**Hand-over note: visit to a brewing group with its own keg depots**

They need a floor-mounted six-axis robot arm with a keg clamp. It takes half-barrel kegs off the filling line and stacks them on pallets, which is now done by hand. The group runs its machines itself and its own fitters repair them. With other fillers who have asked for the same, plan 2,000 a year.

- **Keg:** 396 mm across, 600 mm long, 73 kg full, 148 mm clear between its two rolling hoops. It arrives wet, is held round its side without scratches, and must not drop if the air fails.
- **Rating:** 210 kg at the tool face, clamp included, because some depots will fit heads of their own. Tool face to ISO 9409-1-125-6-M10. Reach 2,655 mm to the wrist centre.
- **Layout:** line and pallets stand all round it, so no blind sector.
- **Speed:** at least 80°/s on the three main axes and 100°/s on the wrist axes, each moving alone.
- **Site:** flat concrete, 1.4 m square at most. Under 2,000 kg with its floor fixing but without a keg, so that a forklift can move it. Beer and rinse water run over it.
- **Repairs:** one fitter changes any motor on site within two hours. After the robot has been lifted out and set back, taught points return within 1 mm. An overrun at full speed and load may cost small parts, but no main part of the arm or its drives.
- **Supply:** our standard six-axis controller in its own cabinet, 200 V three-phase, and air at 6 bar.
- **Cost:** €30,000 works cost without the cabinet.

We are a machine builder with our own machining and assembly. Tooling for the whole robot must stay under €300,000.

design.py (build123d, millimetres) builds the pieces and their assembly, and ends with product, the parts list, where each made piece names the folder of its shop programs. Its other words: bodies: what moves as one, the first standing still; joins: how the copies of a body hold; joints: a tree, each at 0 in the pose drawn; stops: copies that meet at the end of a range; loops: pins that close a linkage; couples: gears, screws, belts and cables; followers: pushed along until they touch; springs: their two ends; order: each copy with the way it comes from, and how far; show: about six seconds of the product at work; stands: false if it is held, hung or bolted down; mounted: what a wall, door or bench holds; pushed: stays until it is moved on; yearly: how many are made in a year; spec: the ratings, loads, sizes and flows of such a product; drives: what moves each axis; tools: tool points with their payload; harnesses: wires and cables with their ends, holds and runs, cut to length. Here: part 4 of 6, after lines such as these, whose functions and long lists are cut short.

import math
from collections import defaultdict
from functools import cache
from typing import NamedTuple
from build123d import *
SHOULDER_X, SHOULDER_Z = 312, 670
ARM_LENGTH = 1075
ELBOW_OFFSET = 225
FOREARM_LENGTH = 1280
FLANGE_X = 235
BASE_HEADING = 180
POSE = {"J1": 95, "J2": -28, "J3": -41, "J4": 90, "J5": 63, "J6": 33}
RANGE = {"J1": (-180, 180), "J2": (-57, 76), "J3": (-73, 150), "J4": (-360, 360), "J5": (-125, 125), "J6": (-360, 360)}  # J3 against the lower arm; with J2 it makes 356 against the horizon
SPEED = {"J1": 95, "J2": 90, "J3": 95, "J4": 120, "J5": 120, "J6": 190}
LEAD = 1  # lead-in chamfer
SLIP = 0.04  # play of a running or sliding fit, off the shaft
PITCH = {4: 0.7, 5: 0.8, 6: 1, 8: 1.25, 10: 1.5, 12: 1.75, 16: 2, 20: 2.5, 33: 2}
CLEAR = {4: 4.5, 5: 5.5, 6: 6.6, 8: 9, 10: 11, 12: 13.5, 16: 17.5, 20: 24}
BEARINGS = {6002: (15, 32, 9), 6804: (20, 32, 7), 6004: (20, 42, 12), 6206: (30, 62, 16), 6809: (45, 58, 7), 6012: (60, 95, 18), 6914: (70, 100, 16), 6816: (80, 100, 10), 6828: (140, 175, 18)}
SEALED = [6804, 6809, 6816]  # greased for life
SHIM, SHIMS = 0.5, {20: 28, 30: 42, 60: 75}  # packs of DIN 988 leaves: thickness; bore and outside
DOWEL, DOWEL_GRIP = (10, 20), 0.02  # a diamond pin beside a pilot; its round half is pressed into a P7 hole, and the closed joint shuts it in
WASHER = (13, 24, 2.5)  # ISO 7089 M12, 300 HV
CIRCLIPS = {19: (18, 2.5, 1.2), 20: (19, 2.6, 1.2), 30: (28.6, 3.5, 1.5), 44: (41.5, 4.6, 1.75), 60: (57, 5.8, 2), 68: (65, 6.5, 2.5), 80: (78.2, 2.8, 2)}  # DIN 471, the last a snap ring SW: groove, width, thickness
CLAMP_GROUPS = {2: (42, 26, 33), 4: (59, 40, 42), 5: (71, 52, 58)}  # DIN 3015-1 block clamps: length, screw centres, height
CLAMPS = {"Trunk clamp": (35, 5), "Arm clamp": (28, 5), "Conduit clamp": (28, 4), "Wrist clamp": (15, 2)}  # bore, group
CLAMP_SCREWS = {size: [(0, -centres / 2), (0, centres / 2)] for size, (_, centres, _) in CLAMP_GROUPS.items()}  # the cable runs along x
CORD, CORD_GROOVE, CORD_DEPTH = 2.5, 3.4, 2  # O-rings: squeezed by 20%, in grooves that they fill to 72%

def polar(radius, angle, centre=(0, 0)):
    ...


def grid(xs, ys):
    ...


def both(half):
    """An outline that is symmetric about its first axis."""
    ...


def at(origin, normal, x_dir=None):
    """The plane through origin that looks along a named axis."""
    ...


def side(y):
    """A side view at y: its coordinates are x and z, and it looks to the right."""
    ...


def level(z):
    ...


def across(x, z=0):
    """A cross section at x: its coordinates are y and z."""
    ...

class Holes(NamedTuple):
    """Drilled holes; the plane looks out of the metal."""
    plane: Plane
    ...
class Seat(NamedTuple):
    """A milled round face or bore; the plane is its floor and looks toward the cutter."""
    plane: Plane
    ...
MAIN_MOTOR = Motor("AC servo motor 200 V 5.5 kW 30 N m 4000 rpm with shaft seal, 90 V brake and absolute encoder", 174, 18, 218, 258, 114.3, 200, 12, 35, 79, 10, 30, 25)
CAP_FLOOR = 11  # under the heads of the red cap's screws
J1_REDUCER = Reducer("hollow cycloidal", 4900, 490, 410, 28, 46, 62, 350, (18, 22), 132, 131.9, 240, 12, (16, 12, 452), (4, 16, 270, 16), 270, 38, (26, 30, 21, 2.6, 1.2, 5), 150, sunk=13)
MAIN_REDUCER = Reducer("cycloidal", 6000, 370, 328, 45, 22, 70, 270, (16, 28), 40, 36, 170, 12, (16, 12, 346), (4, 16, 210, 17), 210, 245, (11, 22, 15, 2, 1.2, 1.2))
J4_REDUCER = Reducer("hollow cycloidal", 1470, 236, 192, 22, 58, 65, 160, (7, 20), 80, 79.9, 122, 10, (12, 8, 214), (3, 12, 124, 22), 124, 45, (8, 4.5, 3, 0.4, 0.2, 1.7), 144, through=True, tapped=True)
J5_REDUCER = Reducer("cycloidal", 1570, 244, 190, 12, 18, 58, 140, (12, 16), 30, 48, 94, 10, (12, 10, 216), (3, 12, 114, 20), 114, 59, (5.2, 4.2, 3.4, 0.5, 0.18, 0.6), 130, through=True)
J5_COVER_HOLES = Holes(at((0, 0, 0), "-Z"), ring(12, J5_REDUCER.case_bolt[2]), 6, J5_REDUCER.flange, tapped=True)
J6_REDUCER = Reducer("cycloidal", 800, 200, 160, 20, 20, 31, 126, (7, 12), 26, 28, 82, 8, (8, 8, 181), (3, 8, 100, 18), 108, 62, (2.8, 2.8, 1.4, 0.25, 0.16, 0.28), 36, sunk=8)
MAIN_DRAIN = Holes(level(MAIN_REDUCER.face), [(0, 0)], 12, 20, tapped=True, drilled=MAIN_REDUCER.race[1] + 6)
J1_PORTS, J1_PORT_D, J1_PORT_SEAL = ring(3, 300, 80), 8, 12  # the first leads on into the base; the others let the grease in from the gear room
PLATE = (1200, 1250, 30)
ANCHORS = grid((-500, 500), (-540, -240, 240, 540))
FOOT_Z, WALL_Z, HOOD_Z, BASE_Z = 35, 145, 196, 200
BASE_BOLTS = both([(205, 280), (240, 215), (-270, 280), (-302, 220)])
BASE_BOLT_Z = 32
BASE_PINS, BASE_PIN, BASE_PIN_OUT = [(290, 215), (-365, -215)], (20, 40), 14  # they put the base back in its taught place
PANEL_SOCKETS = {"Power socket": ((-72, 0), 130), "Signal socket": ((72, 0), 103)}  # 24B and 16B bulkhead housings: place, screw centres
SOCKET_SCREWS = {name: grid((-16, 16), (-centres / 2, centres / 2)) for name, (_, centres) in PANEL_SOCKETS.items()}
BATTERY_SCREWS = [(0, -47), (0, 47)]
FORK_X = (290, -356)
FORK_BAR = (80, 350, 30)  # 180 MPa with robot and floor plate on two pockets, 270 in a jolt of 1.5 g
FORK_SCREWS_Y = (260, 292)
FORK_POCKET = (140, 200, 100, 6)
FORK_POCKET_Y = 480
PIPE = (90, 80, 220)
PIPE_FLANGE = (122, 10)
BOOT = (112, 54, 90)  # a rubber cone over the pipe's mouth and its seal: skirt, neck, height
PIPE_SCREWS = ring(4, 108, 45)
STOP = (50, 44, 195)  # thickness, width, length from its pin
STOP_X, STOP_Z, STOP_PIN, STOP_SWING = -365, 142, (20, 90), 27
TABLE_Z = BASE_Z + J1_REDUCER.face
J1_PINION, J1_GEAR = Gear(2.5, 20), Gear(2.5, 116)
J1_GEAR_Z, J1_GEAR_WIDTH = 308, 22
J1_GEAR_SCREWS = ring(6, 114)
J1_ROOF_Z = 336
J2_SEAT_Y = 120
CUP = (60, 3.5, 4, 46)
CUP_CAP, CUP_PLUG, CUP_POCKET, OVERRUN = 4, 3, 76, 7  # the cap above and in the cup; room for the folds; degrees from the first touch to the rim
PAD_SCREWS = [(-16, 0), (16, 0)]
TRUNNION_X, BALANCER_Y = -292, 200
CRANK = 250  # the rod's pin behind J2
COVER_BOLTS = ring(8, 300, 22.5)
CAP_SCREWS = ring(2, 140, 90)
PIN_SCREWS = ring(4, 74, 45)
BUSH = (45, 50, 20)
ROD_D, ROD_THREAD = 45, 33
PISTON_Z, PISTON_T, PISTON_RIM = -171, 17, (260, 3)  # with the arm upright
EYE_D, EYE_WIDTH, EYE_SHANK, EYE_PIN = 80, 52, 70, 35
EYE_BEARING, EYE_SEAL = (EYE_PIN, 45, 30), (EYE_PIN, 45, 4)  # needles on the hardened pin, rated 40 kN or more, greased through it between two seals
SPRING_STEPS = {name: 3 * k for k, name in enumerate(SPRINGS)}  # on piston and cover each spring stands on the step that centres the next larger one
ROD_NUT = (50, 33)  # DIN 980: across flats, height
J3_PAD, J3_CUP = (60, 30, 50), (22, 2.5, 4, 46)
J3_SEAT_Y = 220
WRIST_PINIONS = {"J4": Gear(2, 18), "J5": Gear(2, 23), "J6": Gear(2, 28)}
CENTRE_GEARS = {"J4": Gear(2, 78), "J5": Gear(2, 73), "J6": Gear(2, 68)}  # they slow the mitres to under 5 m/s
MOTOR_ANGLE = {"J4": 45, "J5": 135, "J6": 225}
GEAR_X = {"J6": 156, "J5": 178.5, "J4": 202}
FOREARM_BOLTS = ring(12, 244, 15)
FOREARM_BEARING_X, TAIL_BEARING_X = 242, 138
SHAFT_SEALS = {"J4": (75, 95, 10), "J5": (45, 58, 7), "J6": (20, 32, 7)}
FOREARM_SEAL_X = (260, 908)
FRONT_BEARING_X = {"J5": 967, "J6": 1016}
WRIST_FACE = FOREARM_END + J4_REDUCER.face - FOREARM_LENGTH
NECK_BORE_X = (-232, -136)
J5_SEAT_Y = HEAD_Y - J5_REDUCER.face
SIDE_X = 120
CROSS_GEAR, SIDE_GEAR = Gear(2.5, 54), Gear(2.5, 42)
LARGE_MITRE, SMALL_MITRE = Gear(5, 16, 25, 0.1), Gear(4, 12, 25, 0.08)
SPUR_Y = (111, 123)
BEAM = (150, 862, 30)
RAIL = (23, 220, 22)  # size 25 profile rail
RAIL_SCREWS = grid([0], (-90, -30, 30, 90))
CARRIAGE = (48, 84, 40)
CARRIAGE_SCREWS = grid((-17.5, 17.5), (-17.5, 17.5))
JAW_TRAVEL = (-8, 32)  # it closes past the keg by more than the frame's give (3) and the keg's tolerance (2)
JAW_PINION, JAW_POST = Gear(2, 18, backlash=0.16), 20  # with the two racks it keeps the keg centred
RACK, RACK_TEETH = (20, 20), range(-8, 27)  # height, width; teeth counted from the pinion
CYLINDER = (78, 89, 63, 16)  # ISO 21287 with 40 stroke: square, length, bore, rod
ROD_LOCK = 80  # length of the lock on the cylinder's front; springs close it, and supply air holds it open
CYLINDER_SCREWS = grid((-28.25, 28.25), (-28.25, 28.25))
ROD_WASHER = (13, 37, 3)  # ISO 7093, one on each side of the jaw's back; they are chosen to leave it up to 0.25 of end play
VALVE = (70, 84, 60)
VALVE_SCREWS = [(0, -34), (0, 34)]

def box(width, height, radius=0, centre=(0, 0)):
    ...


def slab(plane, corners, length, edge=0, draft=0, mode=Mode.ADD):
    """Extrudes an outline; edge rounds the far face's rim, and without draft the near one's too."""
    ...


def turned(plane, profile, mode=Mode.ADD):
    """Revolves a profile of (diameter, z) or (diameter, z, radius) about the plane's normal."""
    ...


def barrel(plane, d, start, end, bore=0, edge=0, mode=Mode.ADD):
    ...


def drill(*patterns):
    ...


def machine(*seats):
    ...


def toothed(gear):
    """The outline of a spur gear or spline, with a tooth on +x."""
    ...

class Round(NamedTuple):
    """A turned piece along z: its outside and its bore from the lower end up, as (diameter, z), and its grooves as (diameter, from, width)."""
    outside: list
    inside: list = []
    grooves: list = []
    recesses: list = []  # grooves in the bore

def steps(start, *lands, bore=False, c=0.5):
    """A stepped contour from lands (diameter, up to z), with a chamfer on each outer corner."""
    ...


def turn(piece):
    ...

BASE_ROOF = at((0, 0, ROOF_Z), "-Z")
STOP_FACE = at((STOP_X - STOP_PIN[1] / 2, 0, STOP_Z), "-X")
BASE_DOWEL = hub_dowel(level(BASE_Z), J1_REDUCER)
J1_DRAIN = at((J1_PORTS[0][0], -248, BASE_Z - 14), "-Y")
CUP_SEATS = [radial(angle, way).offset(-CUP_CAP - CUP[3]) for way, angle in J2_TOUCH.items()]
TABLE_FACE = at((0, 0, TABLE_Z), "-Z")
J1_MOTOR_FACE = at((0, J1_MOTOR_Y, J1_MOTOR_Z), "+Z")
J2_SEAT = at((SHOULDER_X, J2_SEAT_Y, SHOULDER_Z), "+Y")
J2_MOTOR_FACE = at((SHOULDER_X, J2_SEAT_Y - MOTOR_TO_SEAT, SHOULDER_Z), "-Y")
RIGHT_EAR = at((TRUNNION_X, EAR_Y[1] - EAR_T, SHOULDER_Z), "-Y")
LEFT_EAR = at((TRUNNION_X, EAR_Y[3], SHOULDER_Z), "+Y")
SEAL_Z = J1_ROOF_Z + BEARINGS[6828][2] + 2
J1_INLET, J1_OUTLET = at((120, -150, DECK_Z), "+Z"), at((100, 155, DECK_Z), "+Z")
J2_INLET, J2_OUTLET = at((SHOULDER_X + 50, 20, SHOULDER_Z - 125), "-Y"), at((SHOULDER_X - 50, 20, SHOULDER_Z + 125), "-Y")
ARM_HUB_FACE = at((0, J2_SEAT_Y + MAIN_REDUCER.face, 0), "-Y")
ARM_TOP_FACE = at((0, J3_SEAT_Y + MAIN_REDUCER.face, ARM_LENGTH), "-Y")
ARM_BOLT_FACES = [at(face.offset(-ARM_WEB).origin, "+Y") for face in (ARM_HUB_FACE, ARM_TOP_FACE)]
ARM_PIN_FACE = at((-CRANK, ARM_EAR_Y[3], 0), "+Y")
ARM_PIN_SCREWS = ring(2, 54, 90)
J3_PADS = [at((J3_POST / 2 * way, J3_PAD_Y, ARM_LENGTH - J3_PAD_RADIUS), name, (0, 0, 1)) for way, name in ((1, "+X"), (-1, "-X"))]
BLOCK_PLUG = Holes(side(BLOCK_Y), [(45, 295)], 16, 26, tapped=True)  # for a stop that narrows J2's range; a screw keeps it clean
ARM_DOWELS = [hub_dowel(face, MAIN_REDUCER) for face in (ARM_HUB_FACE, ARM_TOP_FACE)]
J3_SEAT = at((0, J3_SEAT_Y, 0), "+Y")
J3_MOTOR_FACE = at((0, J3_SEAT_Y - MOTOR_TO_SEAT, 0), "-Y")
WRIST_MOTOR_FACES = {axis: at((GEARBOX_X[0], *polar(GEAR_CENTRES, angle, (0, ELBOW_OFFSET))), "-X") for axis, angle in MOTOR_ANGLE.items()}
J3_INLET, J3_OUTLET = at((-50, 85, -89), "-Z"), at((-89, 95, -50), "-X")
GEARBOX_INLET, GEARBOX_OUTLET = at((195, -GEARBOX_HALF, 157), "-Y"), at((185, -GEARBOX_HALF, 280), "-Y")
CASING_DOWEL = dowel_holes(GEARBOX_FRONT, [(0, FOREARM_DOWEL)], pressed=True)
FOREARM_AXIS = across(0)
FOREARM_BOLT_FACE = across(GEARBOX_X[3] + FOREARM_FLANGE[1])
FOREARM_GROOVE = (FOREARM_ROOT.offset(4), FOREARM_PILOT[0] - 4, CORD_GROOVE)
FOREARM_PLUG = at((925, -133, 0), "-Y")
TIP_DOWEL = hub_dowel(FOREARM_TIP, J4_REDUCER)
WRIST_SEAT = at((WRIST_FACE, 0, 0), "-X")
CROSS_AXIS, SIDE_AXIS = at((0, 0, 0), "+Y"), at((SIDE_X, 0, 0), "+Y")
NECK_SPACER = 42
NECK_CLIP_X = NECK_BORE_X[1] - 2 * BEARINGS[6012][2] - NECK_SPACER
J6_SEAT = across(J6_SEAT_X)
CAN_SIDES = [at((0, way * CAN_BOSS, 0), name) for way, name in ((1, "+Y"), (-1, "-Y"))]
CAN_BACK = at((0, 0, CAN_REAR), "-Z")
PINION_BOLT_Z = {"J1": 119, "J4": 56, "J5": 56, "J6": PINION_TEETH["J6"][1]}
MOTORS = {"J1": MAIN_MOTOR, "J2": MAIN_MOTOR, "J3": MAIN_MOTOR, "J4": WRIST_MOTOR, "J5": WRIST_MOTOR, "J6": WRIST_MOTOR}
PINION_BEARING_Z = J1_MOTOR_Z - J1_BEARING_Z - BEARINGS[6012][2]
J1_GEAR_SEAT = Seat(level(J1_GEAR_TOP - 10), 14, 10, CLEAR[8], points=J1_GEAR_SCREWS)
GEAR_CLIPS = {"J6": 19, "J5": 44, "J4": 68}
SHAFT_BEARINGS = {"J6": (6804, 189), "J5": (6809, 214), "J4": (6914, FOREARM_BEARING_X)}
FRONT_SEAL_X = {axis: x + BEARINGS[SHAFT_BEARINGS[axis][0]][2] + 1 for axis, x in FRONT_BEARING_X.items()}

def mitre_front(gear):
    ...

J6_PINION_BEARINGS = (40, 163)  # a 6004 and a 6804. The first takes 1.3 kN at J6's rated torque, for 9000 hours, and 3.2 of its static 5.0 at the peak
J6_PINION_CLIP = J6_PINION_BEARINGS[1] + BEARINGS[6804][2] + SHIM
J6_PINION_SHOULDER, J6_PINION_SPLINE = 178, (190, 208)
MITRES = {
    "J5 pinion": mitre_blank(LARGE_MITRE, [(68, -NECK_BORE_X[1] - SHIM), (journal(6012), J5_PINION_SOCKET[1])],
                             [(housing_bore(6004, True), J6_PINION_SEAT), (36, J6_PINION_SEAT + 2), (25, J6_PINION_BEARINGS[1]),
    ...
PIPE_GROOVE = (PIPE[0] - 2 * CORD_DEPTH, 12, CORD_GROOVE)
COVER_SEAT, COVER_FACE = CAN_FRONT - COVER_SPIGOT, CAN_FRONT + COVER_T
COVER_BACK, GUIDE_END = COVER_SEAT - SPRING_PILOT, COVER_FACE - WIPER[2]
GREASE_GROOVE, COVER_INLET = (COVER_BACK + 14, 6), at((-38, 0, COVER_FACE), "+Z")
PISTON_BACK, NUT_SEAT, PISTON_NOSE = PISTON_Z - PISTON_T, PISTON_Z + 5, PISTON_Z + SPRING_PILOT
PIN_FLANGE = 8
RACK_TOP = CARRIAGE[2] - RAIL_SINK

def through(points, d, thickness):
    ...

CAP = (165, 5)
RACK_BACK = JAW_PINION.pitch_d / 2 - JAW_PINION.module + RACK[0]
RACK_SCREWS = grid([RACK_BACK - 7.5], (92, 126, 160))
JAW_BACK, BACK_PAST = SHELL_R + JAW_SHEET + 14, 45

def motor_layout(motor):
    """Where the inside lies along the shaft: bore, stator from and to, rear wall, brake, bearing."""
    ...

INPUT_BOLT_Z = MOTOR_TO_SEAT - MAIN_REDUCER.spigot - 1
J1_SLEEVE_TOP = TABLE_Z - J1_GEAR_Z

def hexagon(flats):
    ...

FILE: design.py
@cache
def make_anchor():
    """Stud, washer and nut; the part in the concrete is left off."""
    with BuildPart() as anchor:
        turn(Round(steps(-PLATE[2], (20, 0), (37, 3), (20, 32))))
        slab(level(3), hexagon(30), 18)
    return anchor.part


@cache
def make_grease_nipple():
    with BuildPart() as nipple:
        turned(Plane.XY, [(0, -8), (8, -8), (8, 0), (7, 5), (4.6, 8), (6.5, 10.5), (4, 13), (0, 13)])
        slab(Plane.XY, hexagon(10), 5)
    return nipple.part


@cache
def make_j2_buffer():
    bore = CUP[0] - 2 * CUP[1]
    with BuildPart() as cap:
        turned(Plane.XY, [(0, 0), (bore - 6, 0), (bore - 6, -CUP_PLUG), (bore - 1, -CUP_PLUG), (bore, 1 - CUP_PLUG), (bore, 0), (CUP[0], 0), (CUP[0], CUP_CAP, 3), (0, CUP_CAP)])
    return cap.part


@cache
def make_grub_screw(d, length):
    with BuildPart() as screw:
        turned(Plane.XY, [(0, -length), (d - 1.2, -length), (d, 0.6 - length), (d, 0), (0, 0)])
        slab(Plane.XY, hexagon(d / 2), -0.4 * d, mode=Mode.SUBTRACT)
    return screw.part


# ================================================================ bought: cable fittings
SOCKET_HEIGHT, FITTING_FLANGE = 29, 4.5
BATTERY_BOX = (84, 80, 72)
CELLS = grid((-18, 18), (-18, 18))


@cache
def make_clamp(name):
    """One of its two like halves."""
    bore, size = CLAMPS[name]
    length, _, height = CLAMP_GROUPS[size]
    with BuildPart() as clamp:
        slab(Plane.XY, box(30, length, 6), height / 2, 0.5)
        barrel(across(0, height / 2), bore, -16, 16, mode=Mode.SUBTRACT)
        drill(through(CLAMP_SCREWS[size], CLEAR[6], height))
    return clamp.part


@cache
def make_pipe_grommet():
    with BuildPart() as grommet:
        turned(Plane.XY, [(PIPE[1] - 5, -12, 1), (PIPE[1] - 0.1, -12), (PIPE[1] - 0.1, 0), (PIPE[0] - 1, 0), (PIPE[0] - 1, 4, 1), (PIPE[1] - 5, 4, 4)])
    return grommet.part


def make_cable_boot():
    with BuildPart() as boot:
        turned(Plane.XY, [(PIPE[1] - 5, -12, 1), (PIPE[1] - 0.1, -12), (PIPE[1] - 0.1, 0), (BOOT[0], 0), (BOOT[0], 4, 1), (PIPE[0], 8, 6), (BOOT[1] + 5, BOOT[2], 1), (BOOT[1], BOOT[2], 1), (PIPE[0] - 5, 6), (PIPE[1] - 5, 2)])
    return boot.part


@cache
def make_panel_socket(name):
    centres = PANEL_SOCKETS[name][1]
    with BuildPart() as socket:
        slab(Plane.XY, box(43, centres + 10, 4), FITTING_FLANGE)
        slab(Plane.XY, box(43, centres - 10, 5), SOCKET_HEIGHT)
        slab(level(-14), box(34, centres - 19, 3), 14)
        slab(level(10), box(35, centres - 18, 3), SOCKET_HEIGHT, mode=Mode.SUBTRACT)
        drill(through(SOCKET_SCREWS[name], CLEAR[4], FITTING_FLANGE))
    return socket.part


@cache
def make_bulkhead(bore):
    with BuildPart() as fitting:
        barrel(Plane.XY, 16, -18, 22)
        slab(Plane.XY, hexagon(22), 6)
        barrel(Plane.XY, bore, -18 if bore < 10 else 21, 22, mode=Mode.SUBTRACT)
    return fitting.part


@cache
def make_battery_box():
    width, height, depth = BATTERY_BOX
    with BuildPart() as holder:
        slab(Plane.XY, box(30, 106, 5), FITTING_FLANGE)
        slab(level(-8), box(14, 5), 8)
        slab(Plane.XY, box(width, height, 8), depth - 6)
        machine(Seat(level(4.5), 34.4, depth, points=CELLS))
        drill(through(BATTERY_SCREWS, CLEAR[4], FITTING_FLANGE), Holes(level(depth - 6), [(0, 0)], 4, 8, tapped=True))
    return holder.part


@cache
def make_battery_lid():
    with BuildPart() as lid:
        slab(Plane.XY, box(*BATTERY_BOX[:2], 8), 6, 2, draft=2)
        drill(through([(0, 0)], CLEAR[4], 6))
    return lid.part


@cache
def make_cell():
    with BuildPart() as cell:
        turn(Round(steps(0, (34.2, 60), (9, 61.5))))  # IEC LR20
    return cell.part


# ================================================================ bought: gripper units
CYLINDER_PORTS = [at((CYLINDER[0] / 2 + 14, 0, z), "+X") for z in (10, CYLINDER[1] - 10)]
LOCK_PORT = at((-CYLINDER[0] / 2 - 14, 0, CYLINDER[1] + ROD_LOCK / 2), "-X")
VALVE_PORTS = [at((VALVE[0] / 2 + 12, y, z), "+X") for y in (22, -22) for z in (22, 46)]
SWITCH_LEAD, VALVE_INPUTS = at((CYLINDER[0] / 2, 0, CYLINDER[1] / 2), "+X"), [at((VALVE[0] / 2 + 12, 0, z), "+X") for z in (22, 46)]
VALVE_AIR, VALVE_IO = (at((-VALVE[0] / 2 - 12, y, 36), "-X") for y in (-14, 14))
LOCK_OUTLETS = [at((-VALVE[0] / 2 - 12, y, 50), "-X") for y in (30, -30)]
ROD_REACH = BEAM[1] / 2 - JAW_BACK - ROD_WASHER[2]


@cache
def make_rail():
    with BuildPart() as rail:
        slab(side(RAIL[1] / 2), [(y, x) for x, y in both([(0, 11.5), (10, 11.5), (13, 8.5), (16, 11.5), (RAIL[2], 11.5)])], RAIL[1])
        drill(through(RAIL_SCREWS, 7, RAIL[2]))
        machine(Seat(level(RAIL[2] - 9), 11, 9, points=RAIL_SCREWS))
    return rail.part


@cache
def make_carriage():
    with BuildPart() as carriage:
        slab(level(5.5), box(*CARRIAGE[:2], 2), CARRIAGE[2] - 5.5)
        slab(side(60), [(y, x) for x, y in both([(0, 11.54), (10, 11.54), (13, 8.54), (16, 11.54), (RAIL[2] + SLIP, 11.54)])], 120, mode=Mode.SUBTRACT)
        drill(Holes(level(CARRIAGE[2]), CARRIAGE_SCREWS, 6, 8, tapped=True))
    return carriage.part


@cache
def make_jaw_rack():
    """In the pinion's coordinates, with a gap on +x."""
    m, line, slope = JAW_PINION.module, JAW_PINION.pitch_d / 2, math.tan(math.radians(JAW_PINION.pressure))
    flank = [(line + depth, math.pi * m / 4 + depth * slope) for depth in (1.25 * m, -m)]
    teeth = [(x, (k + 0.5) * math.pi * m + way * half) for k in RACK_TEETH for way in (-1, 1) for x, half in flank[::-way]]
    with BuildPart() as rack:
        slab(level(RACK_TOP - RACK[1]), [*teeth, (RACK_BACK, teeth[-1][1]), (RACK_BACK, teeth[0][1])], RACK[1])
        drill(Holes(level(RACK_TOP), RACK_SCREWS, 6, RACK[1], tapped=True))
    return rack.part


def make_jaw_pinion():
    with BuildPart() as pinion:
        barrel(Plane.XY, 30, 0, RACK_TOP - RACK[1])
        extrude(level(RACK_TOP - RACK[1]) * toothed(JAW_PINION), RACK[1], dir=(0, 0, 1))
        Hole(JAW_POST / 2)
    return pinion.part


@cache
def make_cylinder():
    """From its rear face along the rod."""
    square, length, bore, rod = CYLINDER
    with BuildPart() as body:
        slab(Plane.XY, box(square, square, 8), length + ROD_LOCK)
        for port in (*CYLINDER_PORTS, LOCK_PORT):
            barrel(port, 14, -15, 0)
        turned(Plane.XY, [(0, 14), (bore, 14), (bore, 34 + JAW_TRAVEL[1] - JAW_TRAVEL[0]), (rod, 34 + JAW_TRAVEL[1] - JAW_TRAVEL[0]), (rod, length + ROD_LOCK), (0, length + ROD_LOCK)], Mode.SUBTRACT)
        drill(Holes(at((0, 0, 0), "-Z"), CYLINDER_SCREWS, 8, 16, tapped=True))
    return body.part


@cache
def make_cylinder_rod():
    with BuildPart() as rod:
        turn(Round(steps(14 + JAW_TRAVEL[1], (CYLINDER[2] - 0.1, 34 + JAW_TRAVEL[1]), (CYLINDER[3] - SLIP, ROD_REACH))))
        drill(Holes(level(ROD_REACH), [(0, 0)], 10, 19, tapped=True))
    return rod.part


@cache
def make_valve():
    with BuildPart() as valve:
        slab(Plane.XY, box(*VALVE[:2], 4), VALVE[2], 2)
        for port in (*VALVE_PORTS, *VALVE_INPUTS, VALVE_AIR, VALVE_IO, *LOCK_OUTLETS):
            barrel(port, 14, -13, 0)
        drill(through(VALVE_SCREWS, CLEAR[6], VALVE[2]))
    return valve.part


def balancer_line(j2):
    """Slope and length from the trunnions to the rod's pin."""
    x, z = polar(CRANK, 180 - j2, (SHOULDER_X - TRUNNION_X, 0))
    return math.degrees(math.atan2(z, x)), math.hypot(x, z)


BALANCER_SLOPE, BALANCER_LENGTH = balancer_line(POSE["J2"])
EYE_Z = balancer_line(0)[1]
DRAWN_OUT = BALANCER_LENGTH - EYE_Z
SPRING_LENGTHS = {name: COVER_SEAT - PISTON_Z - DRAWN_OUT - 2 * step for name, step in SPRING_STEPS.items()}

BASE = Pos(0, 0, PLATE[2]) * Rot(Z=BASE_HEADING)
SWIVEL = BASE * Rot(Z=POSE["J1"])
ARM = SWIVEL * Pos(SHOULDER_X, 0, SHOULDER_Z) * Rot(Y=POSE["J2"])
ELBOW = ARM * Pos(0, 0, ARM_LENGTH) * Rot(Y=-POSE["J3"])
FOREARM = ELBOW * Pos(0, 0, ELBOW_OFFSET)
WRIST = FOREARM * Pos(FOREARM_LENGTH, 0, 0) * Rot(X=POSE["J4"])
TILT = WRIST * Rot(Y=-POSE["J5"])
TOOL = TILT * across(FLANGE_X).location * Rot(Z=POSE["J6"] + 90)
CAN = SWIVEL * Pos(TRUNNION_X, BALANCER_Y, SHOULDER_Z) * Rot(Y=90 - BALANCER_SLOPE)
ROD = CAN * Pos(0, 0, DRAWN_OUT)


# ================================================================ copies, bodies and the order of assembly
PLACES, BODIES, PIECES = defaultdict(list), defaultdict(list), {}
JOINS, JOINTS, COUPLES, DRIVES, ORDER = [], [], [], [], []
FLIP = Rot(X=180)


def on(frame, plane):
    return frame * plane.location


def point(frame, *local):
    return [round(v, 3) for v in (frame * Pos(*local or (0, 0, 0))).position]


def way(frame, *local):
    return [round(v, 7) for v in (frame * Pos(*local or (0, 0, 1))).position - frame.position]


def fit(piece, body, *places):
    """Places copies of a piece on a body and gives their names."""
    names = [f"{piece}-{len(PLACES[piece]) + k + 1}" for k in range(len(places))]
    PLACES[piece] += places
    BODIES[body] += names
    return names


def put(names, frame=None, travel=0):
    """A step in which the copies come along the frame's z; a negative travel brings them from behind."""
    return {"put": names, "from": way(frame, 0, 0, math.copysign(1, travel)), "travel": abs(travel)} if frame else {"put": names}


def group(name, *steps):
    ORDER.append({"group": name, "steps": list(steps)})
    return ["@" + name]


def join(first, second, how):
    JOINS.extend([a, b, how] for a in first for b in second)
    return first


def bought(piece, name, grams=None, finish=None, **more):
    PIECES[piece] = {"bought": name, **({"grams": round(grams)} if grams else {}), **({"finish": finish} if finish else {}), **more}
    return piece


def tapped(*patterns):
    return [{"male": False, "d": h.d, "pitch": PITCH[h.d], "from": point(h.plane.location, *p, 0), "to": point(h.plane.location, *p, -h.depth)} for h in patterns for p in h.points]


def screws(body, face, points, d, length, grip=0):
    """Socket screws whose heads bear grip above the face. All are 12.9, with a locking and sealing patch on the thread."""
    piece = bought(f"Screw M{d}x{length}", f"ISO4762 M{d}x{length}", finish="blackened steel")
    return put(fit(piece, body, *[face * Pos(*p, grip) for p in points]), face, length + 5)


def from_side(names, face, points, lift, middle=(0, 0)):
    """Under an overhang: one copy at a time, each brought over its hole from outside the pattern."""
    return [{"put": [name], "path": [way(face, 0, 0, lift), way(face, *(Vector(p) - Vector(middle)).normalized() * 120)]} for name, p in zip(names, points)]


def screws_from_side(body, face, points, d, length, grip=0, middle=(0, 0)):
    return from_side(screws(body, face, points, d, length, grip)["put"], face, points, length + 3, middle)


def bearing(number, place, shaft, housing, cage=None, inner="press", outer=None, sealed=False):
    """The balls and both rings; shaft and housing are (body, copy). One ring is pressed on the bench.
    The other slides in, if it would creep on a retaining compound of medium strength (glue), which a puller frees cold."""
    d, outside, width = BEARINGS[number]
    kind = f"deep groove ball bearing {number}{'-2RS' * (sealed or number in SEALED)} C3 ({d}x{outside}x{width})"
    names = []
    for part, how, (body, *seat) in (("inner", inner, shaft), ("balls", None, [cage or shaft[0]]), ("outer", outer, housing)):
        piece = bought(f"{'Sealed bearing' if sealed else 'Bearing'} {number} {part}", kind, (outside ** 2 - d ** 2) * width / (600 if seat else 1500), "steel")
        names += join(fit(piece, body, place), seat if how else [], how)
    return names


def shaft_seal(size, body, seat, place):
    d, outside, width = size
    piece = bought(f"Oil seal {d}", f"radial shaft seal {d}x{outside}x{width}", (outside ** 2 - d ** 2) * width / 800, "black rubber", material="rubber NBR")
    return join(fit(piece, body, place), [seat], "press")


def shim(size, body, place, travel):
    """Leaves are moved from one side of a mitre's bearings to the other, or taken from behind it, until the pair has its backlash."""
    return put(fit(bought(f"Shim {size}", f"DIN 988 shim washers {size}x{SHIMS[size]}, pack of five leaves 0.1", finish="steel", material="spring steel"), body, place), place, travel)


def dowels(body, seat, frame, holes):
    """Diamond pins, pressed into a link so that no reducer's bearings take the force. Their lands stand square to the line from the pilot."""
    piece, face = bought("Hub dowel", "hardened and ground diamond dowel pin 10x20, shank m6 as ISO 8734", 10, "steel"), on(frame, holes.plane)
    return put(join(fit(piece, body, *[face * Pos(x, y, -DOWEL[1] / 2) * Rot(0, 0, math.degrees(math.atan2(y, x))) for x, y in holes.points]), [seat], "press"), face, 30)


def circlip(size, body, face, travel=40):
    """A circlip that bears on the face; it comes along the face's normal."""
    name = {45: "circlip, snap ring SB 45", 62: "DIN 472 circlip 62x2", 80: "circlip, snap ring SW 80", 95: "circlip, snap ring SB 95"}.get(size, f"DIN 471 circlip {size}")
    piece = bought(f"{'Circlip' if size in CIRCLIPS else 'Bore clip'} {size}", name, flexible=True, material="spring steel", finish="blackened steel")
    return put(fit(piece, body, face), face, travel)


def o_ring(bore, body, place, travel):
    return put(fit(bought(f"O-ring {bore}", f"ORING {bore}x{CORD}", material="rubber NBR", finish="black rubber"), body, place), place, travel)


def grease_ports(body, frame, inlet=None, outlet=None):
    nipple = bought("Grease nipple", "DIN 71412 grease nipple M8", 5, "zinc steel", threads=[{"male": True, "d": 8, "pitch": PITCH[8], "from": [0, 0, 0], "to": [0, 0, -8]}])
    return ([put(fit(nipple, body, on(frame, inlet)), on(frame, inlet), 20)] if inlet else []) + ([screws(body, on(frame, outlet), [(0, 0)], 12, 16)] if outlet else [])


def hinge(name, parent, body, frame, axis=(0, 0, 1), **more):
    JOINTS.append({"name": name, "type": "hinge", "on": parent, "moves": body, "at": point(frame), "axis": way(frame, *axis), **more})


def meshed(frame, gear, mate_frame, mate, contact):
    """Turns a gear about its z until its teeth lie in its mate's gaps; also gives how it turns for one turn of the mate."""
    here, there = ((f.inverse() * Pos(*contact)).position for f in (frame, mate_frame))
    sense = math.copysign(1, Vector(way(frame, -here.Y, here.X, 0)).dot(Vector(way(mate_frame, -there.Y, there.X, 0))))
    ratio = sense * mate.teeth / gear.teeth
    return frame * Rot(Z=math.degrees(math.atan2(here.Y, here.X) - ratio * math.atan2(there.Y, there.X)) + 180 / gear.teeth), ratio


def couple(follows, drive, ratio, *between, **more):
    COUPLES.append({"follows": follows, "drive": drive, "ratio": ratio, "between": list(between), **more})


def differential(name, parent, frame, drivers, ratio, *between):
    """A gear whose mate is carried round by other axes turns by the sum of their shares."""
    chain = [f"{name} cage {k + 1}" for k in range(len(drivers) - 1)] + [name]
    for body, below, driver in zip(chain, [parent, *chain], drivers):
        hinge(body, below, body, frame)
        couple(body, driver, ratio * drivers[driver], *between)


MOTOR_FRAMES, MOTOR_COPIES = {}, {}
CARRIED_BY = {"J5": ["J4"], "J6": ["J4", "J5"]}


def servo(axis, body, frame, rotor_frame, gearbox, ratio, *gear_steps):
    """A motor with its seal and what sits on its shaft, and the steps that bolt it on."""
    motor = MOTORS[axis]
    kind = "Main motor" if motor == MAIN_MOTOR else "Wrist motor"

    def part(name, share, finish, **more):
        return bought(f"{kind} {name}", motor.name, 1000 * motor.kg * share, finish, **more)

    housing = fit(part("housing", 0.24, "#17181c paint", threads=tapped(motor.cap_holes)), body, frame)
    stator = fit(part("stator", 0.38, "copper"), body, frame)
    rotor = fit(part("rotor", 0.22, "steel", threads=tapped(Holes(level(motor.shaft_length), [(0, 0)], 8, 20))), f"{axis} rotor", rotor_frame)
    cap = fit(part("cap", 0.02, "#c81e28 plastic"), body, frame)
    rest = fit(part("brake", 0.11, "blackened steel"), body, frame) + fit(part("encoder", 0.01, "green plastic"), body, frame)
    carried = CARRIED_BY.get(axis, [])
    for k, z in enumerate((-22, motor_layout(motor)[3])):
        rest += fit(part("bearing", 0.01, "steel"), f"{axis} rotor cage {k + 1}" if k < len(carried) else body, frame * Pos(0, 0, z))
    MOTOR_FRAMES[axis], MOTOR_COPIES[axis] = frame, (housing[0], cap[0])
    rated = min(round(0.8 * motor.torque * abs(ratio), -1), gearbox.torque)
    DRIVES.append({"joint": axis, "by": stator + rotor, "rated": rated, "peak": 2.5 * rated, "speed": SPEED[axis], "brake": True, **({"with": carried[-1]} if carried else {})})
    unit = group(f"{axis} motor", put(housing + stator + rotor + cap + rest), screws(body, on(frame, motor.cap_holes.plane), motor.cap_holes.points, 4, 20, CAP_FLOOR),
                 o_ring(round(motor.pilot - 4), body, frame * Pos(0, 0, 2.8 + CORD_GROOVE / 2), 100), *gear_steps)
    return put(unit, frame, -260), screws(body, frame * FLIP, motor.bolts, motor.bolt, {12: 35, 8: 25}[motor.bolt], motor.flange)


def pinion_steps(axis, frame):
    length = {"J1": 55, "J4": 35, "J5": 35, "J6": 20}[axis]
    return put(fit(f"{axis} pinion", f"{axis} rotor", frame), frame, 100), screws(f"{axis} rotor", frame, [(0, 0)], 8, length, PINION_BOLT_Z[axis])


def reducer_part(kind, unit, name, finish="steel", **more):
    return bought(f"{kind} reducer {name}", unit.name, 1000 * unit.kg[("case", "carrier", "discs", "bearing", "crank", "input").index(name)], finish, **more)


def reducer(kind, unit, frame, carrier, case_body, carrier_body, input_gear=()):
    """The steps that lay out a reducer with its seals, and the name of one of its cranks."""
    case_threads = {"threads": tapped(Holes(at((0, 0, 0), "-Z"), unit.case_points, unit.case_bolt[1], 20))} if unit.tapped else {"threads": tapped(J5_COVER_HOLES)} if unit == J5_REDUCER else {}
    hub_threads = {} if unit.through else {"threads": tapped(Holes(level(unit.face), unit.hub_points, unit.hub_bolt[1], 1.75 * unit.hub_bolt[1]), *[MAIN_DRAIN] * (unit == MAIN_REDUCER))}
    names = fit(reducer_part(kind, unit, "case", "#1d1d20 paint", **case_threads), case_body, frame)
    names += fit(reducer_part(kind, unit, "bearing"), case_body, frame * Pos(0, 0, -unit.spigot), frame * Pos(0, 0, unit.nose) * FLIP)
    hub = fit(reducer_part(kind, unit, "carrier", **hub_threads), carrier_body, carrier)
    names += hub + fit(reducer_part(kind, unit, "discs"), carrier_body, carrier)
    crank, places = reducer_part(kind, unit, "crank"), [carrier * Pos(*p) for p in unit.cranks]
    cranks = fit(crank, f"{kind} crank" if unit.through else carrier_body, places[0]) + fit(crank, carrier_body, *places[1:])
    if unit.through:  # the case is the output: the input gear turns the cranks, and these the case
        hinge(f"{kind} crank", carrier_body, f"{kind} crank", places[0], (0, 0, -1))
        couple(f"{kind} crank", kind, unit.ratio / unit.first_stage, cranks[0], names[1], unit=True)
    seals = [o_ring(unit.pilot - 4, case_body, frame * Pos(0, 0, -7), -80)] + ([o_ring(unit.face_seal, carrier_body, carrier * Pos(0, 0, unit.face - CORD_DEPTH / 2), 90)] if unit.face_seal else [])
    return [put(names + cranks + list(input_gear)), *seals], cranks[0]

def direct_drive(axis, body, hub, frame, seat, face):
    """J2 and J3: a main reducer with the motor on its axis. Gives the reducer's steps and the motor's."""
    place, motor_frame = on(frame, seat), on(frame, face) * Rot(Y=180)
    laid, crank = reducer("Main", MAIN_REDUCER, place, hub * Pos(0, 0, MAIN_REDUCER.face) * FLIP, body, "lower arm")
    gear = fit(reducer_part("Main", MAIN_REDUCER, "input"), f"{axis} rotor", motor_frame)
    hinge(f"{axis} rotor", body, f"{axis} rotor", motor_frame)
    couple(f"{axis} rotor", axis, MAIN_REDUCER.ratio, gear[0], crank, unit=True)
    return ([put(group(f"{axis} reducer", *laid, screws("lower arm", hub * FLIP, MAIN_DRAIN.points, 12, 16)), place, 200), screws(body, place, MAIN_REDUCER.case_points, 12, 45, MAIN_REDUCER.flange)],
            servo(axis, body, motor_frame, motor_frame, MAIN_REDUCER, MAIN_REDUCER.ratio, put(gear, motor_frame, 100), screws(f"{axis} rotor", motor_frame, [(0, 0)], 8, 60, INPUT_BOLT_Z)))


def mitre_wheel_steps(axis, gear, frame):
    face = frame * Pos(0, 0, mitre_front(gear)) * FLIP
    washer = bought("Washer M8", "ISO 7094 washer M8", 13, "zinc steel")
    return (shim(20, f"{axis} input", frame * Pos(0, 0, MITRES[f"{axis} wheel"].outside[-1][1]), -50), put(fit(f"{axis} mitre wheel", f"{axis} input", frame), face, 50),
            put(fit(washer, f"{axis} input", face), face, 30), screws(f"{axis} input", face, [(0, 0)], 8, 20, 3))


HOLDS, CLOSE = {}, {}


def clamp(name, kind, body, face, length=None, path=None):
    """The step that sets a block clamp's lower half; the steps that close it over the harness are kept in CLOSE. Under an overhang they follow the path."""
    bore, size = CLAMPS[kind]
    height = CLAMP_GROUPS[size][2]
    lower, upper = fit(bought(kind, f"half of a DIN 3015-1 block clamp, group {size}, bore {bore}", finish="black plastic", material="PP"), body, face, face * Pos(0, 0, height) * FLIP)
    HOLDS[name] = {"by": lower, "at": point(face, 0, 0, height / 2), "along": way(face, 1, 0, 0), "after": upper}
    CLOSE[name] = [put([upper], face, 40), screws(body, face, CLAMP_SCREWS[size], 6, length or 5 * math.ceil((height + 8) / 5), height)]
    if path:
        CLOSE[name] = [{"put": step["put"], "path": path} for step in CLOSE[name]]
    return put([lower], face, 40)


for name, parent, body, frame, axis in (("J1", "base", "swivel", SWIVEL * Pos(0, 0, TABLE_Z), (0, 0, 1)), ("J2", "swivel", "lower arm", ARM * Pos(0, J2_SEAT_Y, 0), (0, 1, 0)),
                                        ("J3", "lower arm", "forearm", ELBOW * Pos(0, J3_SEAT_Y, 0), (0, -1, 0)), ("J4", "forearm", "wrist", WRIST * Pos(WRIST_FACE, 0, 0), (1, 0, 0)),
                                        ("J5", "wrist", "tilt", TILT * Pos(0, J5_SEAT_Y, 0), (0, -1, 0)), ("J6", "tilt", "tool", on(TILT, J6_SEAT), (0, 0, 1))):
    hinge(name, parent, body, frame, axis, range=[limit - POSE[name] for limit in RANGE[name]])

# ---------------------------------------------------------------- base and J1
floor_plate = fit("Floor plate", "base", BASE * Pos(0, 0, -PLATE[2]))
anchors = fit(bought("Anchor", "bonded anchor M20 with nut and washer", 250, "zinc steel"), "base", *[BASE * Pos(*p) for p in ANCHORS])
table, centre = on(SWIVEL, TABLE_FACE), SWIVEL * Pos(0, 0, J1_GEAR_Z)
sleeve = fit(reducer_part("J1", J1_REDUCER, "input", threads=tapped(Holes(at((0, 0, J1_SLEEVE_TOP), "-Z"), J1_GEAR_SCREWS, 8, 16))), "J1 input", table)
laid, crank = reducer("J1", J1_REDUCER, table, on(BASE, TABLE_FACE), "swivel", "base", sleeve)
j1_unit = group("J1 reducer", *laid, o_ring(J1_PORT_SEAL, "base", on(BASE, TABLE_FACE) * Pos(*J1_PORTS[0], J1_REDUCER.face - CORD_DEPTH / 2), 30),
                put(fit("J1 centre gear", "J1 input", centre), centre, 60), screws("J1 input", on(centre, J1_GEAR_SEAT.plane), J1_GEAR_SCREWS, 8, 50),
                put(bearing(6828, SWIVEL * Pos(0, 0, J1_ROOF_Z), ("J1 input", "J1 centre gear-1"), ("swivel", "Swivel body-1")), SWIVEL, 50))
roof, pin_face = on(BASE, BASE_ROOF), on(BASE, STOP_FACE)
seal = fit(bought("Oil seal", "radial shaft seal 90x110x12", 60, "black rubber", material="rubber NBR"), "swivel", SWIVEL * Pos(0, 0, SEAL_Z))
pipe = fit("Cable pipe", "base", roof * FLIP)
grommet = bought("Pipe grommet", "pipe end grommet for bore 80", 20, "black rubber", material="rubber NBR")
boot = bought("Cable boot", "conical cable boot for bore 80", 90, "black rubber", material="rubber NBR")
pipe_unit = group("cable pipe", put(pipe), o_ring(PIPE_GROOVE[0], "base", roof * FLIP * Pos(0, 0, PIPE_GROOVE[1] + CORD_GROOVE / 2), 220),
                  *[put(join(fit(piece, "base", mouth), pipe, "glue"), mouth, 30) for piece, mouth in ((grommet, roof * Pos(0, 0, PIPE_FLANGE[1])), (boot, roof * FLIP * Pos(0, 0, PIPE[2] - PIPE_FLANGE[1])))])
pivot = on(BASE, at((STOP_X, 0, STOP_Z), "+X", (0, 0, 1)))
stop = fit("J1 stop", "J1 stop", pivot * Rot(Z=STOP_SWING) * Pos(0, 0, -STOP[0] / 2))
hinge("J1 stop", "base", "J1 stop", pivot, range=[-2 * STOP_SWING, 0])
fitted_base = group("base", put(fit("Base", "base", BASE)), dowels("base", "Base-1", BASE, BASE_DOWEL), put(stop, BASE, 200),
                    put(join(fit(bought("Stop pin", "ISO 8740 grooved pin 20x90", 220, "steel"), "base", pin_face * FLIP), ["Base-1"], "press"), pin_face, 160),
                    put(fit(bought("Drain plug", "ISO4026 M12x12", finish="blackened steel"), "base", on(BASE, J1_DRAIN.offset(-2))), on(BASE, J1_DRAIN), 30))  # on thread sealant
turret = group("turret", put(fit("Swivel body", "swivel", SWIVEL)), put(join(seal, ["Swivel body-1"], "press"), table, 150), put(j1_unit, table, 150),
               screws("swivel", table, J1_REDUCER.case_points, 12, 55, J1_REDUCER.flange - J1_REDUCER.sunk),
               put(fitted_base, table, 100), screws("base", roof, J1_REDUCER.hub_points, 16, 55),
               put(pipe_unit, roof, 400), screws("base", roof, PIPE_SCREWS, 6, 20, PIPE_FLANGE[1]))
base_pins = join(fit(bought("Base pin", "ISO2338 20x40"), "base", *[BASE * Pos(*p, BASE_PIN_OUT - BASE_PIN[1]) for p in BASE_PINS]), floor_plate, "press")
washers = fit(bought("Washer M20", "ISO7089 M20"), "base", *[BASE * Pos(*p, BASE_BOLT_Z) for p in BASE_BOLTS])
ORDER += [put(floor_plate), put(anchors, BASE, 60), put(base_pins, BASE, 50), put(turret, BASE, 200), *from_side(washers, BASE, BASE_BOLTS, 30), *screws_from_side("base", BASE, BASE_BOLTS, 20, 60, BASE_BOLT_Z + 3)]
for k, (x, heading) in enumerate(grid(FORK_X, (0, 180))):
    foot = BASE * Pos(x, 0, FOOT_Z) * Rot(Z=heading)
    bar, pocket = fit("Fork bar", "base", foot), fit("Fork pocket", "base", foot * Pos(0, FORK_POCKET_Y, FORK_BAR[2] + FORK_POCKET[2] / 2))
    weldment = group(f"fork pocket {k + 1}", put(bar), put(join(pocket, bar, "weld"), foot, 50))  # fillet welds
    ORDER += [put(weldment, foot, 40), screws("base", foot, grid([0], FORK_SCREWS_Y), 16, 55, FORK_BAR[2])]

motor_frame = on(SWIVEL, J1_MOTOR_FACE) * FLIP * Rot(Z=-90)
rotor_frame, ratio = meshed(motor_frame, J1_PINION, centre, J1_GEAR, point(centre, 0, -J1_GEAR.pitch_d / 2, 0))
hinge("J1 input", "swivel", "J1 input", centre)
couple("J1 input", "J1", -J1_REDUCER.ratio, sleeve[0], crank, unit=True)
hinge("J1 rotor", "swivel", "J1 rotor", motor_frame)
couple("J1 rotor", "J1 input", ratio, "J1 pinion-1", "J1 centre gear-1")
ORDER += servo("J1", "swivel", motor_frame, rotor_frame, J1_REDUCER, ratio * J1_REDUCER.ratio, *pinion_steps("J1", rotor_frame),
               put(bearing(6012, motor_frame * Pos(0, 0, PINION_BEARING_Z), ("J1 rotor", "J1 pinion-1"), ("swivel", "Swivel body-1"), sealed=True), motor_frame, 150))  # above the gear room's grease, it has its own for life
ORDER += grease_ports("swivel", SWIVEL, J1_INLET, J1_OUTLET) + grease_ports("swivel", SWIVEL, J2_INLET, J2_OUTLET)

# ---------------------------------------------------------------- J2
for seat in (on(SWIVEL, floor) for floor in CUP_SEATS):
    cup = fit("Crush cup", "swivel", seat)
    cap = fit(bought("J2 buffer", "rubber buffer cap for tube 60x3.5", 16, "black rubber", material="rubber NBR"), "swivel", seat * Pos(0, 0, CUP[3]))
    ORDER += [put(cup, seat, 40), screws("swivel", seat, [(0, 0)], 6, 12, CUP[2]), put(join(cap, cup, "glue"), seat, 30)]
reducer_steps, motor_steps = direct_drive("J2", "swivel", on(ARM, ARM_HUB_FACE), SWIVEL, J2_SEAT, J2_MOTOR_FACE)
dowelled_arm = group("lower arm", put(fit("Lower arm", "lower arm", ARM)), *[dowels("lower arm", "Lower arm-1", ARM, holes) for holes in ARM_DOWELS])
ORDER += [*reducer_steps, put(dowelled_arm, on(SWIVEL, J2_SEAT), 350), screws("lower arm", on(ARM, ARM_BOLT_FACES[0]), MAIN_REDUCER.hub_points, 16, 45), *motor_steps,
          screws("lower arm", on(ARM, BLOCK_PLUG.plane), BLOCK_PLUG.points, 16, 20)]
for seat in (on(ARM, pad) for pad in J3_PADS):
    cups = fit("J3 crush cup", "lower arm", *[seat * Pos(*p) for p in PAD_SCREWS])
    ORDER += [put(cups, seat, 30), screws("lower arm", seat, PAD_SCREWS, 6, 16, J3_CUP[2]), put(join(fit("J3 buffer", "lower arm", seat), cups, "glue"), seat, 60)]

# ---------------------------------------------------------------- balancer
can, cover, rod, eye = fit("Balancer can", "can", CAN), fit("Balancer cover", "can", CAN), fit("Pull rod", "rod", ROD), ROD * Pos(0, 0, EYE_Z) * at((0, 0, 0), "+Y", (0, 0, 1)).location
rod_nut = bought("Rod nut", "DIN 980 all-metal lock nut M33x2", 330, "blackened steel", threads=tapped(Holes(level(ROD_NUT[1]), [(0, 0)], ROD_THREAD, ROD_NUT[1])))
plunger = group("plunger", put(rod), put(fit("Piston", "rod", ROD), ROD, -90), put(fit(rod_nut, "rod", ROD * Pos(0, 0, NUT_SEAT) * FLIP), ROD, -40))
lid = group("balancer cover", put(cover), put(join(fit("Guide bush", "can", CAN), cover, "press"), CAN, -60),
            put(join(fit(bought("Wiper", "rod wiper seal 45x60x7", 15, "black rubber", material="rubber NBR"), "can", CAN * Pos(0, 0, GUIDE_END)), cover, "press"), CAN, 30), *grease_ports("can", CAN, COVER_INLET))
needles = fit(bought("Eye bearing", "needle roller bearing NK 35/30 (35x45x30)", 110, "steel"), "rod", eye * Pos(0, 0, -EYE_BEARING[2] / 2))
eye_seal = bought("Eye seal", "lip seal ring G 35x45x4", 5, "black rubber", material="rubber NBR")
spring_seats = {name: ROD * Pos(0, 0, PISTON_Z + step) for name, step in SPRING_STEPS.items()}
back = on(CAN, CAN_BACK)
trunnion_bush = bought("Trunnion bush", "wrapped plain bush 45x50x20", 58, "bronze")
balancer = group("balancer", put(can), put(plunger, CAN, 520), *[put(fit(name, "can", seat), CAN, 520) for name, seat in spring_seats.items()],
                 put(lid, CAN, 220), screws("can", CAN, COVER_BOLTS, 10, 35, COVER_FACE),
                 put(join(fit("Rod eye", "rod", eye), rod, "glue"), ROD, 60), put(join(needles, ["Rod eye-1"], "press"), eye, 70),  # the eye is screwed on with thread locker
                 *[circlip(EYE_BEARING[1], "rod", face * Pos(0, 0, EYE_BEARING[2] / 2)) for face in (eye, eye * FLIP)],
                 *[put(join(fit(eye_seal, "rod", face * Pos(0, 0, EYE_WIDTH / 2 - LEAD - EYE_SEAL[2])), ["Rod eye-1"], "press"), face, 30) for face in (eye, eye * FLIP)],
                 *[put(join(fit(trunnion_bush, "can", on(CAN, face.offset(-BUSH[2]))), can, "press"), on(CAN, face), 40) for face in CAN_SIDES],
                 put(fit("Balancer cap", "can", back), back, 30), screws("can", back, CAP_SCREWS, 6, 16, CAP[1]))
# The can is closed under a press. It is pinned with the arm upright, over the harness, while a split collar between eye and cover keeps the rod at that length
balancer_steps = [put(balancer, CAN, -700), put(fit(bought("Trunnion shim", "DIN 988 shim washer 45x55x2", 12, "steel"), "can", *[on(CAN, face) for face in CAN_SIDES]), SWIVEL, 200)]
for ear in (on(SWIVEL, RIGHT_EAR), on(SWIVEL, LEFT_EAR)):
    balancer_steps += [put(fit("Trunnion pin", "swivel", ear), ear, 90), screws("swivel", ear, PIN_SCREWS, 8, 20, PIN_FLANGE), *grease_ports("swivel", ear, level(PIN_FLANGE))]
fork = on(ARM, ARM_PIN_FACE)
balancer_steps += [put(fit("Rod pin", "lower arm", fork), fork, 130), screws("lower arm", fork, ARM_PIN_SCREWS, 6, 20, PIN_FLANGE), *grease_ports("lower arm", fork, level(PIN_FLANGE))]
hinge("balancer swing", "swivel", "can", CAN, (0, 1, 0))
JOINTS.append({"name": "balancer stroke", "type": "slide", "on": "can", "moves": "rod", "at": point(CAN, 0, 0, COVER_BACK), "axis": way(CAN)})

# ---------------------------------------------------------------- elbow, forearm and the three shafts
line = on(FOREARM, FOREARM_AXIS)
shafts = {axis: fit(f"{axis} drive shaft", f"{axis} shaft", line) for axis in ("J4", "J5", "J6")}
nested = [put(fit("Forearm", "forearm", FOREARM)), o_ring(FOREARM_GROOVE[1], "forearm", on(FOREARM, FOREARM_GROOVE[0].offset(CORD_GROOVE / 2)), 40),
          put(shaft_seal(SHAFT_SEALS["J4"], "forearm", "Forearm-1", line * Pos(0, 0, FOREARM_SEAL_X[0])), line, -60)]
# Only the rear seal goes in before its shaft, which enters it in sight. Each front bearing is pressed on from the open tip while its shaft's bare rear end stands on the anvil, and spacer and gear follow;
# when the bearings' compound has cured and is wiped off, the front seals go in, each over a sleeve that covers the spline
from_tip = [put(shaft_seal(SHAFT_SEALS["J4"], "forearm", "Forearm-1", line * Pos(0, 0, FOREARM_SEAL_X[1])), line, 200)]
for axis, around_it in (("J4", ("forearm", "Forearm-1")), ("J5", ("J4 shaft", shafts["J4"][0])), ("J6", ("J5 shaft", shafts["J5"][0]))):
    body, (number, x), gear = f"{axis} shaft", SHAFT_BEARINGS[axis], line * Pos(0, 0, GEAR_X[axis])
    front = []
    if axis in FRONT_BEARING_X:
        front = [put(bearing(number, line * Pos(0, 0, FRONT_BEARING_X[axis]), (body, shafts[axis][0]), around_it, outer="glue"), line, 130)]
        from_tip.append(put(shaft_seal(SHAFT_SEALS[axis], *around_it, line * Pos(0, 0, FRONT_SEAL_X[axis])), line, 120))
    shaft = group(body, put(shafts[axis]), put(bearing(number, line * Pos(0, 0, x), (body, shafts[axis][0]), around_it, outer="glue"), line, -80))
    nested += [put(shaft, line, -1000), *front, put(fit(f"{axis} gear spacer", body, line), line, -80), put(fit(f"{axis} centre gear", body, gear), line, -60), circlip(GEAR_CLIPS[axis], body, gear * FLIP)]
hinge("J4 shaft", "forearm", "J4 shaft", line * Pos(0, 0, SHAFT_BEARINGS["J4"][1]))
tube = group("forearm", *nested, *from_tip, put(bearing(6002, line * Pos(0, 0, TAIL_BEARING_X), ("J6 shaft", shafts["J6"][0]), ("forearm", "Elbow casing-1")), line, -30))
reducer_steps, motor_steps = direct_drive("J3", "forearm", on(ARM, ARM_TOP_FACE), ELBOW, J3_SEAT, J3_MOTOR_FACE)
bolt_face = on(FOREARM, FOREARM_BOLT_FACE)
washers = fit(bought("Washer M12", "ISO7089 M12"), "forearm", *[bolt_face * Pos(*p) for p in FOREARM_BOLTS])
elbow = group("elbow", put(fit("Elbow casing", "forearm", ELBOW)), dowels("forearm", "Elbow casing-1", ELBOW, CASING_DOWEL), put(tube, line, 200),
              *from_side(washers, bolt_face, FOREARM_BOLTS, 10), *screws_from_side("forearm", bolt_face, FOREARM_BOLTS, 12, 45, WASHER[2]), *reducer_steps)
ORDER += [put(elbow, on(ELBOW, J3_SEAT), -300), screws("lower arm", on(ARM, ARM_BOLT_FACES[1]), MAIN_REDUCER.hub_points, 16, 45), *motor_steps]
for axis, unit, sockets, carriers in (("J6", J6_REDUCER, -90, ["J4", "J6 shaft cage 1"]), ("J5", J5_REDUCER, -90, ["J4"]), ("J4", J4_REDUCER, 0, [])):
    motor_frame = on(ELBOW, WRIST_MOTOR_FACES[axis]) * FLIP * Rot(Z=sockets)
    rotor_frame, ratio = meshed(motor_frame, WRIST_PINIONS[axis], line, CENTRE_GEARS[axis], point(line, *polar(CENTRE_GEARS[axis].pitch_d / 2, MOTOR_ANGLE[axis]), 0))
    differential(f"{axis} rotor", "forearm", motor_frame, dict.fromkeys([*carriers, f"{axis} shaft"], 1), ratio, f"{axis} pinion-1", f"{axis} centre gear-1")
    ORDER += servo(axis, "forearm", motor_frame, rotor_frame, unit, ratio * unit.ratio * (SIDE_GEAR.teeth / CROSS_GEAR.teeth if axis == "J6" else 1), *pinion_steps(axis, rotor_frame))
ORDER += grease_ports("forearm", ELBOW, J3_INLET, J3_OUTLET) + grease_ports("forearm", ELBOW, GEARBOX_INLET, GEARBOX_OUTLET) + grease_ports("forearm", FOREARM, outlet=FOREARM_PLUG)

# ---------------------------------------------------------------- J4 and the wrist
apex = FOREARM * at((FOREARM_LENGTH, 0, 0), "-X").location
tip = apex * Pos(0, 0, -WRIST_FACE)
sleeve = fit(reducer_part("J4", J4_REDUCER, "input"), "J4 shaft", tip)
laid, crank = reducer("J4", J4_REDUCER, on(WRIST, WRIST_SEAT), tip, "wrist", "forearm", sleeve)
couple("J4 shaft", "J4 crank", -J4_REDUCER.first_stage, sleeve[0], crank, unit=True)
ORDER += [dowels("forearm", "Forearm-1", FOREARM, TIP_DOWEL), put(group("J4 reducer", *laid), line, 200), screws("forearm", tip * FLIP, J4_REDUCER.hub_points, 12, 110, J4_REDUCER.spigot)]

reach = {gear: gear.pitch_d / 2 for gear in (LARGE_MITRE, SMALL_MITRE, CROSS_GEAR)}
j5_wheel, j5_ratio = meshed(on(WRIST, side(0)), LARGE_MITRE, apex, LARGE_MITRE, point(WRIST, -reach[LARGE_MITRE], -reach[LARGE_MITRE], 0))
cross, cross_ratio = meshed(on(WRIST, CROSS_AXIS), SMALL_MITRE, apex, SMALL_MITRE, point(WRIST, -reach[SMALL_MITRE], reach[SMALL_MITRE], 0))
beside, side_ratio = meshed(on(TILT, SIDE_AXIS), SIDE_GEAR, cross, CROSS_GEAR, point(TILT, reach[CROSS_GEAR], SPUR_Y[0], 0))
j6_wheel, j6_ratio = meshed(on(TILT, across(SIDE_X)), SMALL_MITRE, beside, SMALL_MITRE, point(TILT, SIDE_X + reach[SMALL_MITRE], reach[SMALL_MITRE], 0))

j5_pinion, j6_pinion = ("J5 shaft", fit("J5 mitre pinion", "J5 shaft", apex)[0]), ("J6 shaft", fit("J6 mitre pinion", "J6 shaft", apex)[0])
neck, housing = ("wrist", fit("Wrist body", "wrist", WRIST)[0]), ("tilt", fit("Tilting housing", "tilt", TILT)[0])
spacer_z = BEARINGS[6012][2] - NECK_BORE_X[1]
pilots = [bearing(number, apex * Pos(0, 0, z), j6_pinion, j5_pinion, "J6 shaft cage 1", "glue", "press") for number, z in zip((6004, 6804), J6_PINION_BEARINGS)]
cartridge = group("wrist pinions", put([j5_pinion[1]]), put(pilots[0], apex, -40), put(pilots[1], apex, 90), shim(20, "J6 shaft", apex * Pos(0, 0, J6_PINION_BEARINGS[0] - SHIM), -40), put([j6_pinion[1]], apex, -220),
                  shim(20, "J6 shaft", apex * Pos(0, 0, J6_PINION_CLIP - SHIM), 80), circlip(20, "J6 shaft", apex * Pos(0, 0, J6_PINION_CLIP), 80),
                  shim(60, "J5 shaft", apex * Pos(0, 0, -NECK_BORE_X[1] - SHIM), 120), put(bearing(6012, apex * Pos(0, 0, -NECK_BORE_X[1]), j5_pinion, neck), apex, 120),
                  put(fit("Bearing spacer", "J5 shaft", apex * Pos(0, 0, spacer_z)), apex, 100), put(bearing(6012, apex * Pos(0, 0, spacer_z + NECK_SPACER), j5_pinion, neck), apex, 60),
                  shim(60, "J5 shaft", apex * Pos(0, 0, -NECK_CLIP_X), 40), circlip(60, "J5 shaft", apex * Pos(0, 0, SHIM - NECK_CLIP_X)),
                  put(join(fit("Coupling", "J6 shaft", apex * Pos(0, 0, J6_PINION_SHOULDER)), [j6_pinion[1]], "glue"), apex, 80))
lay_shafts, spur_steps = [], []
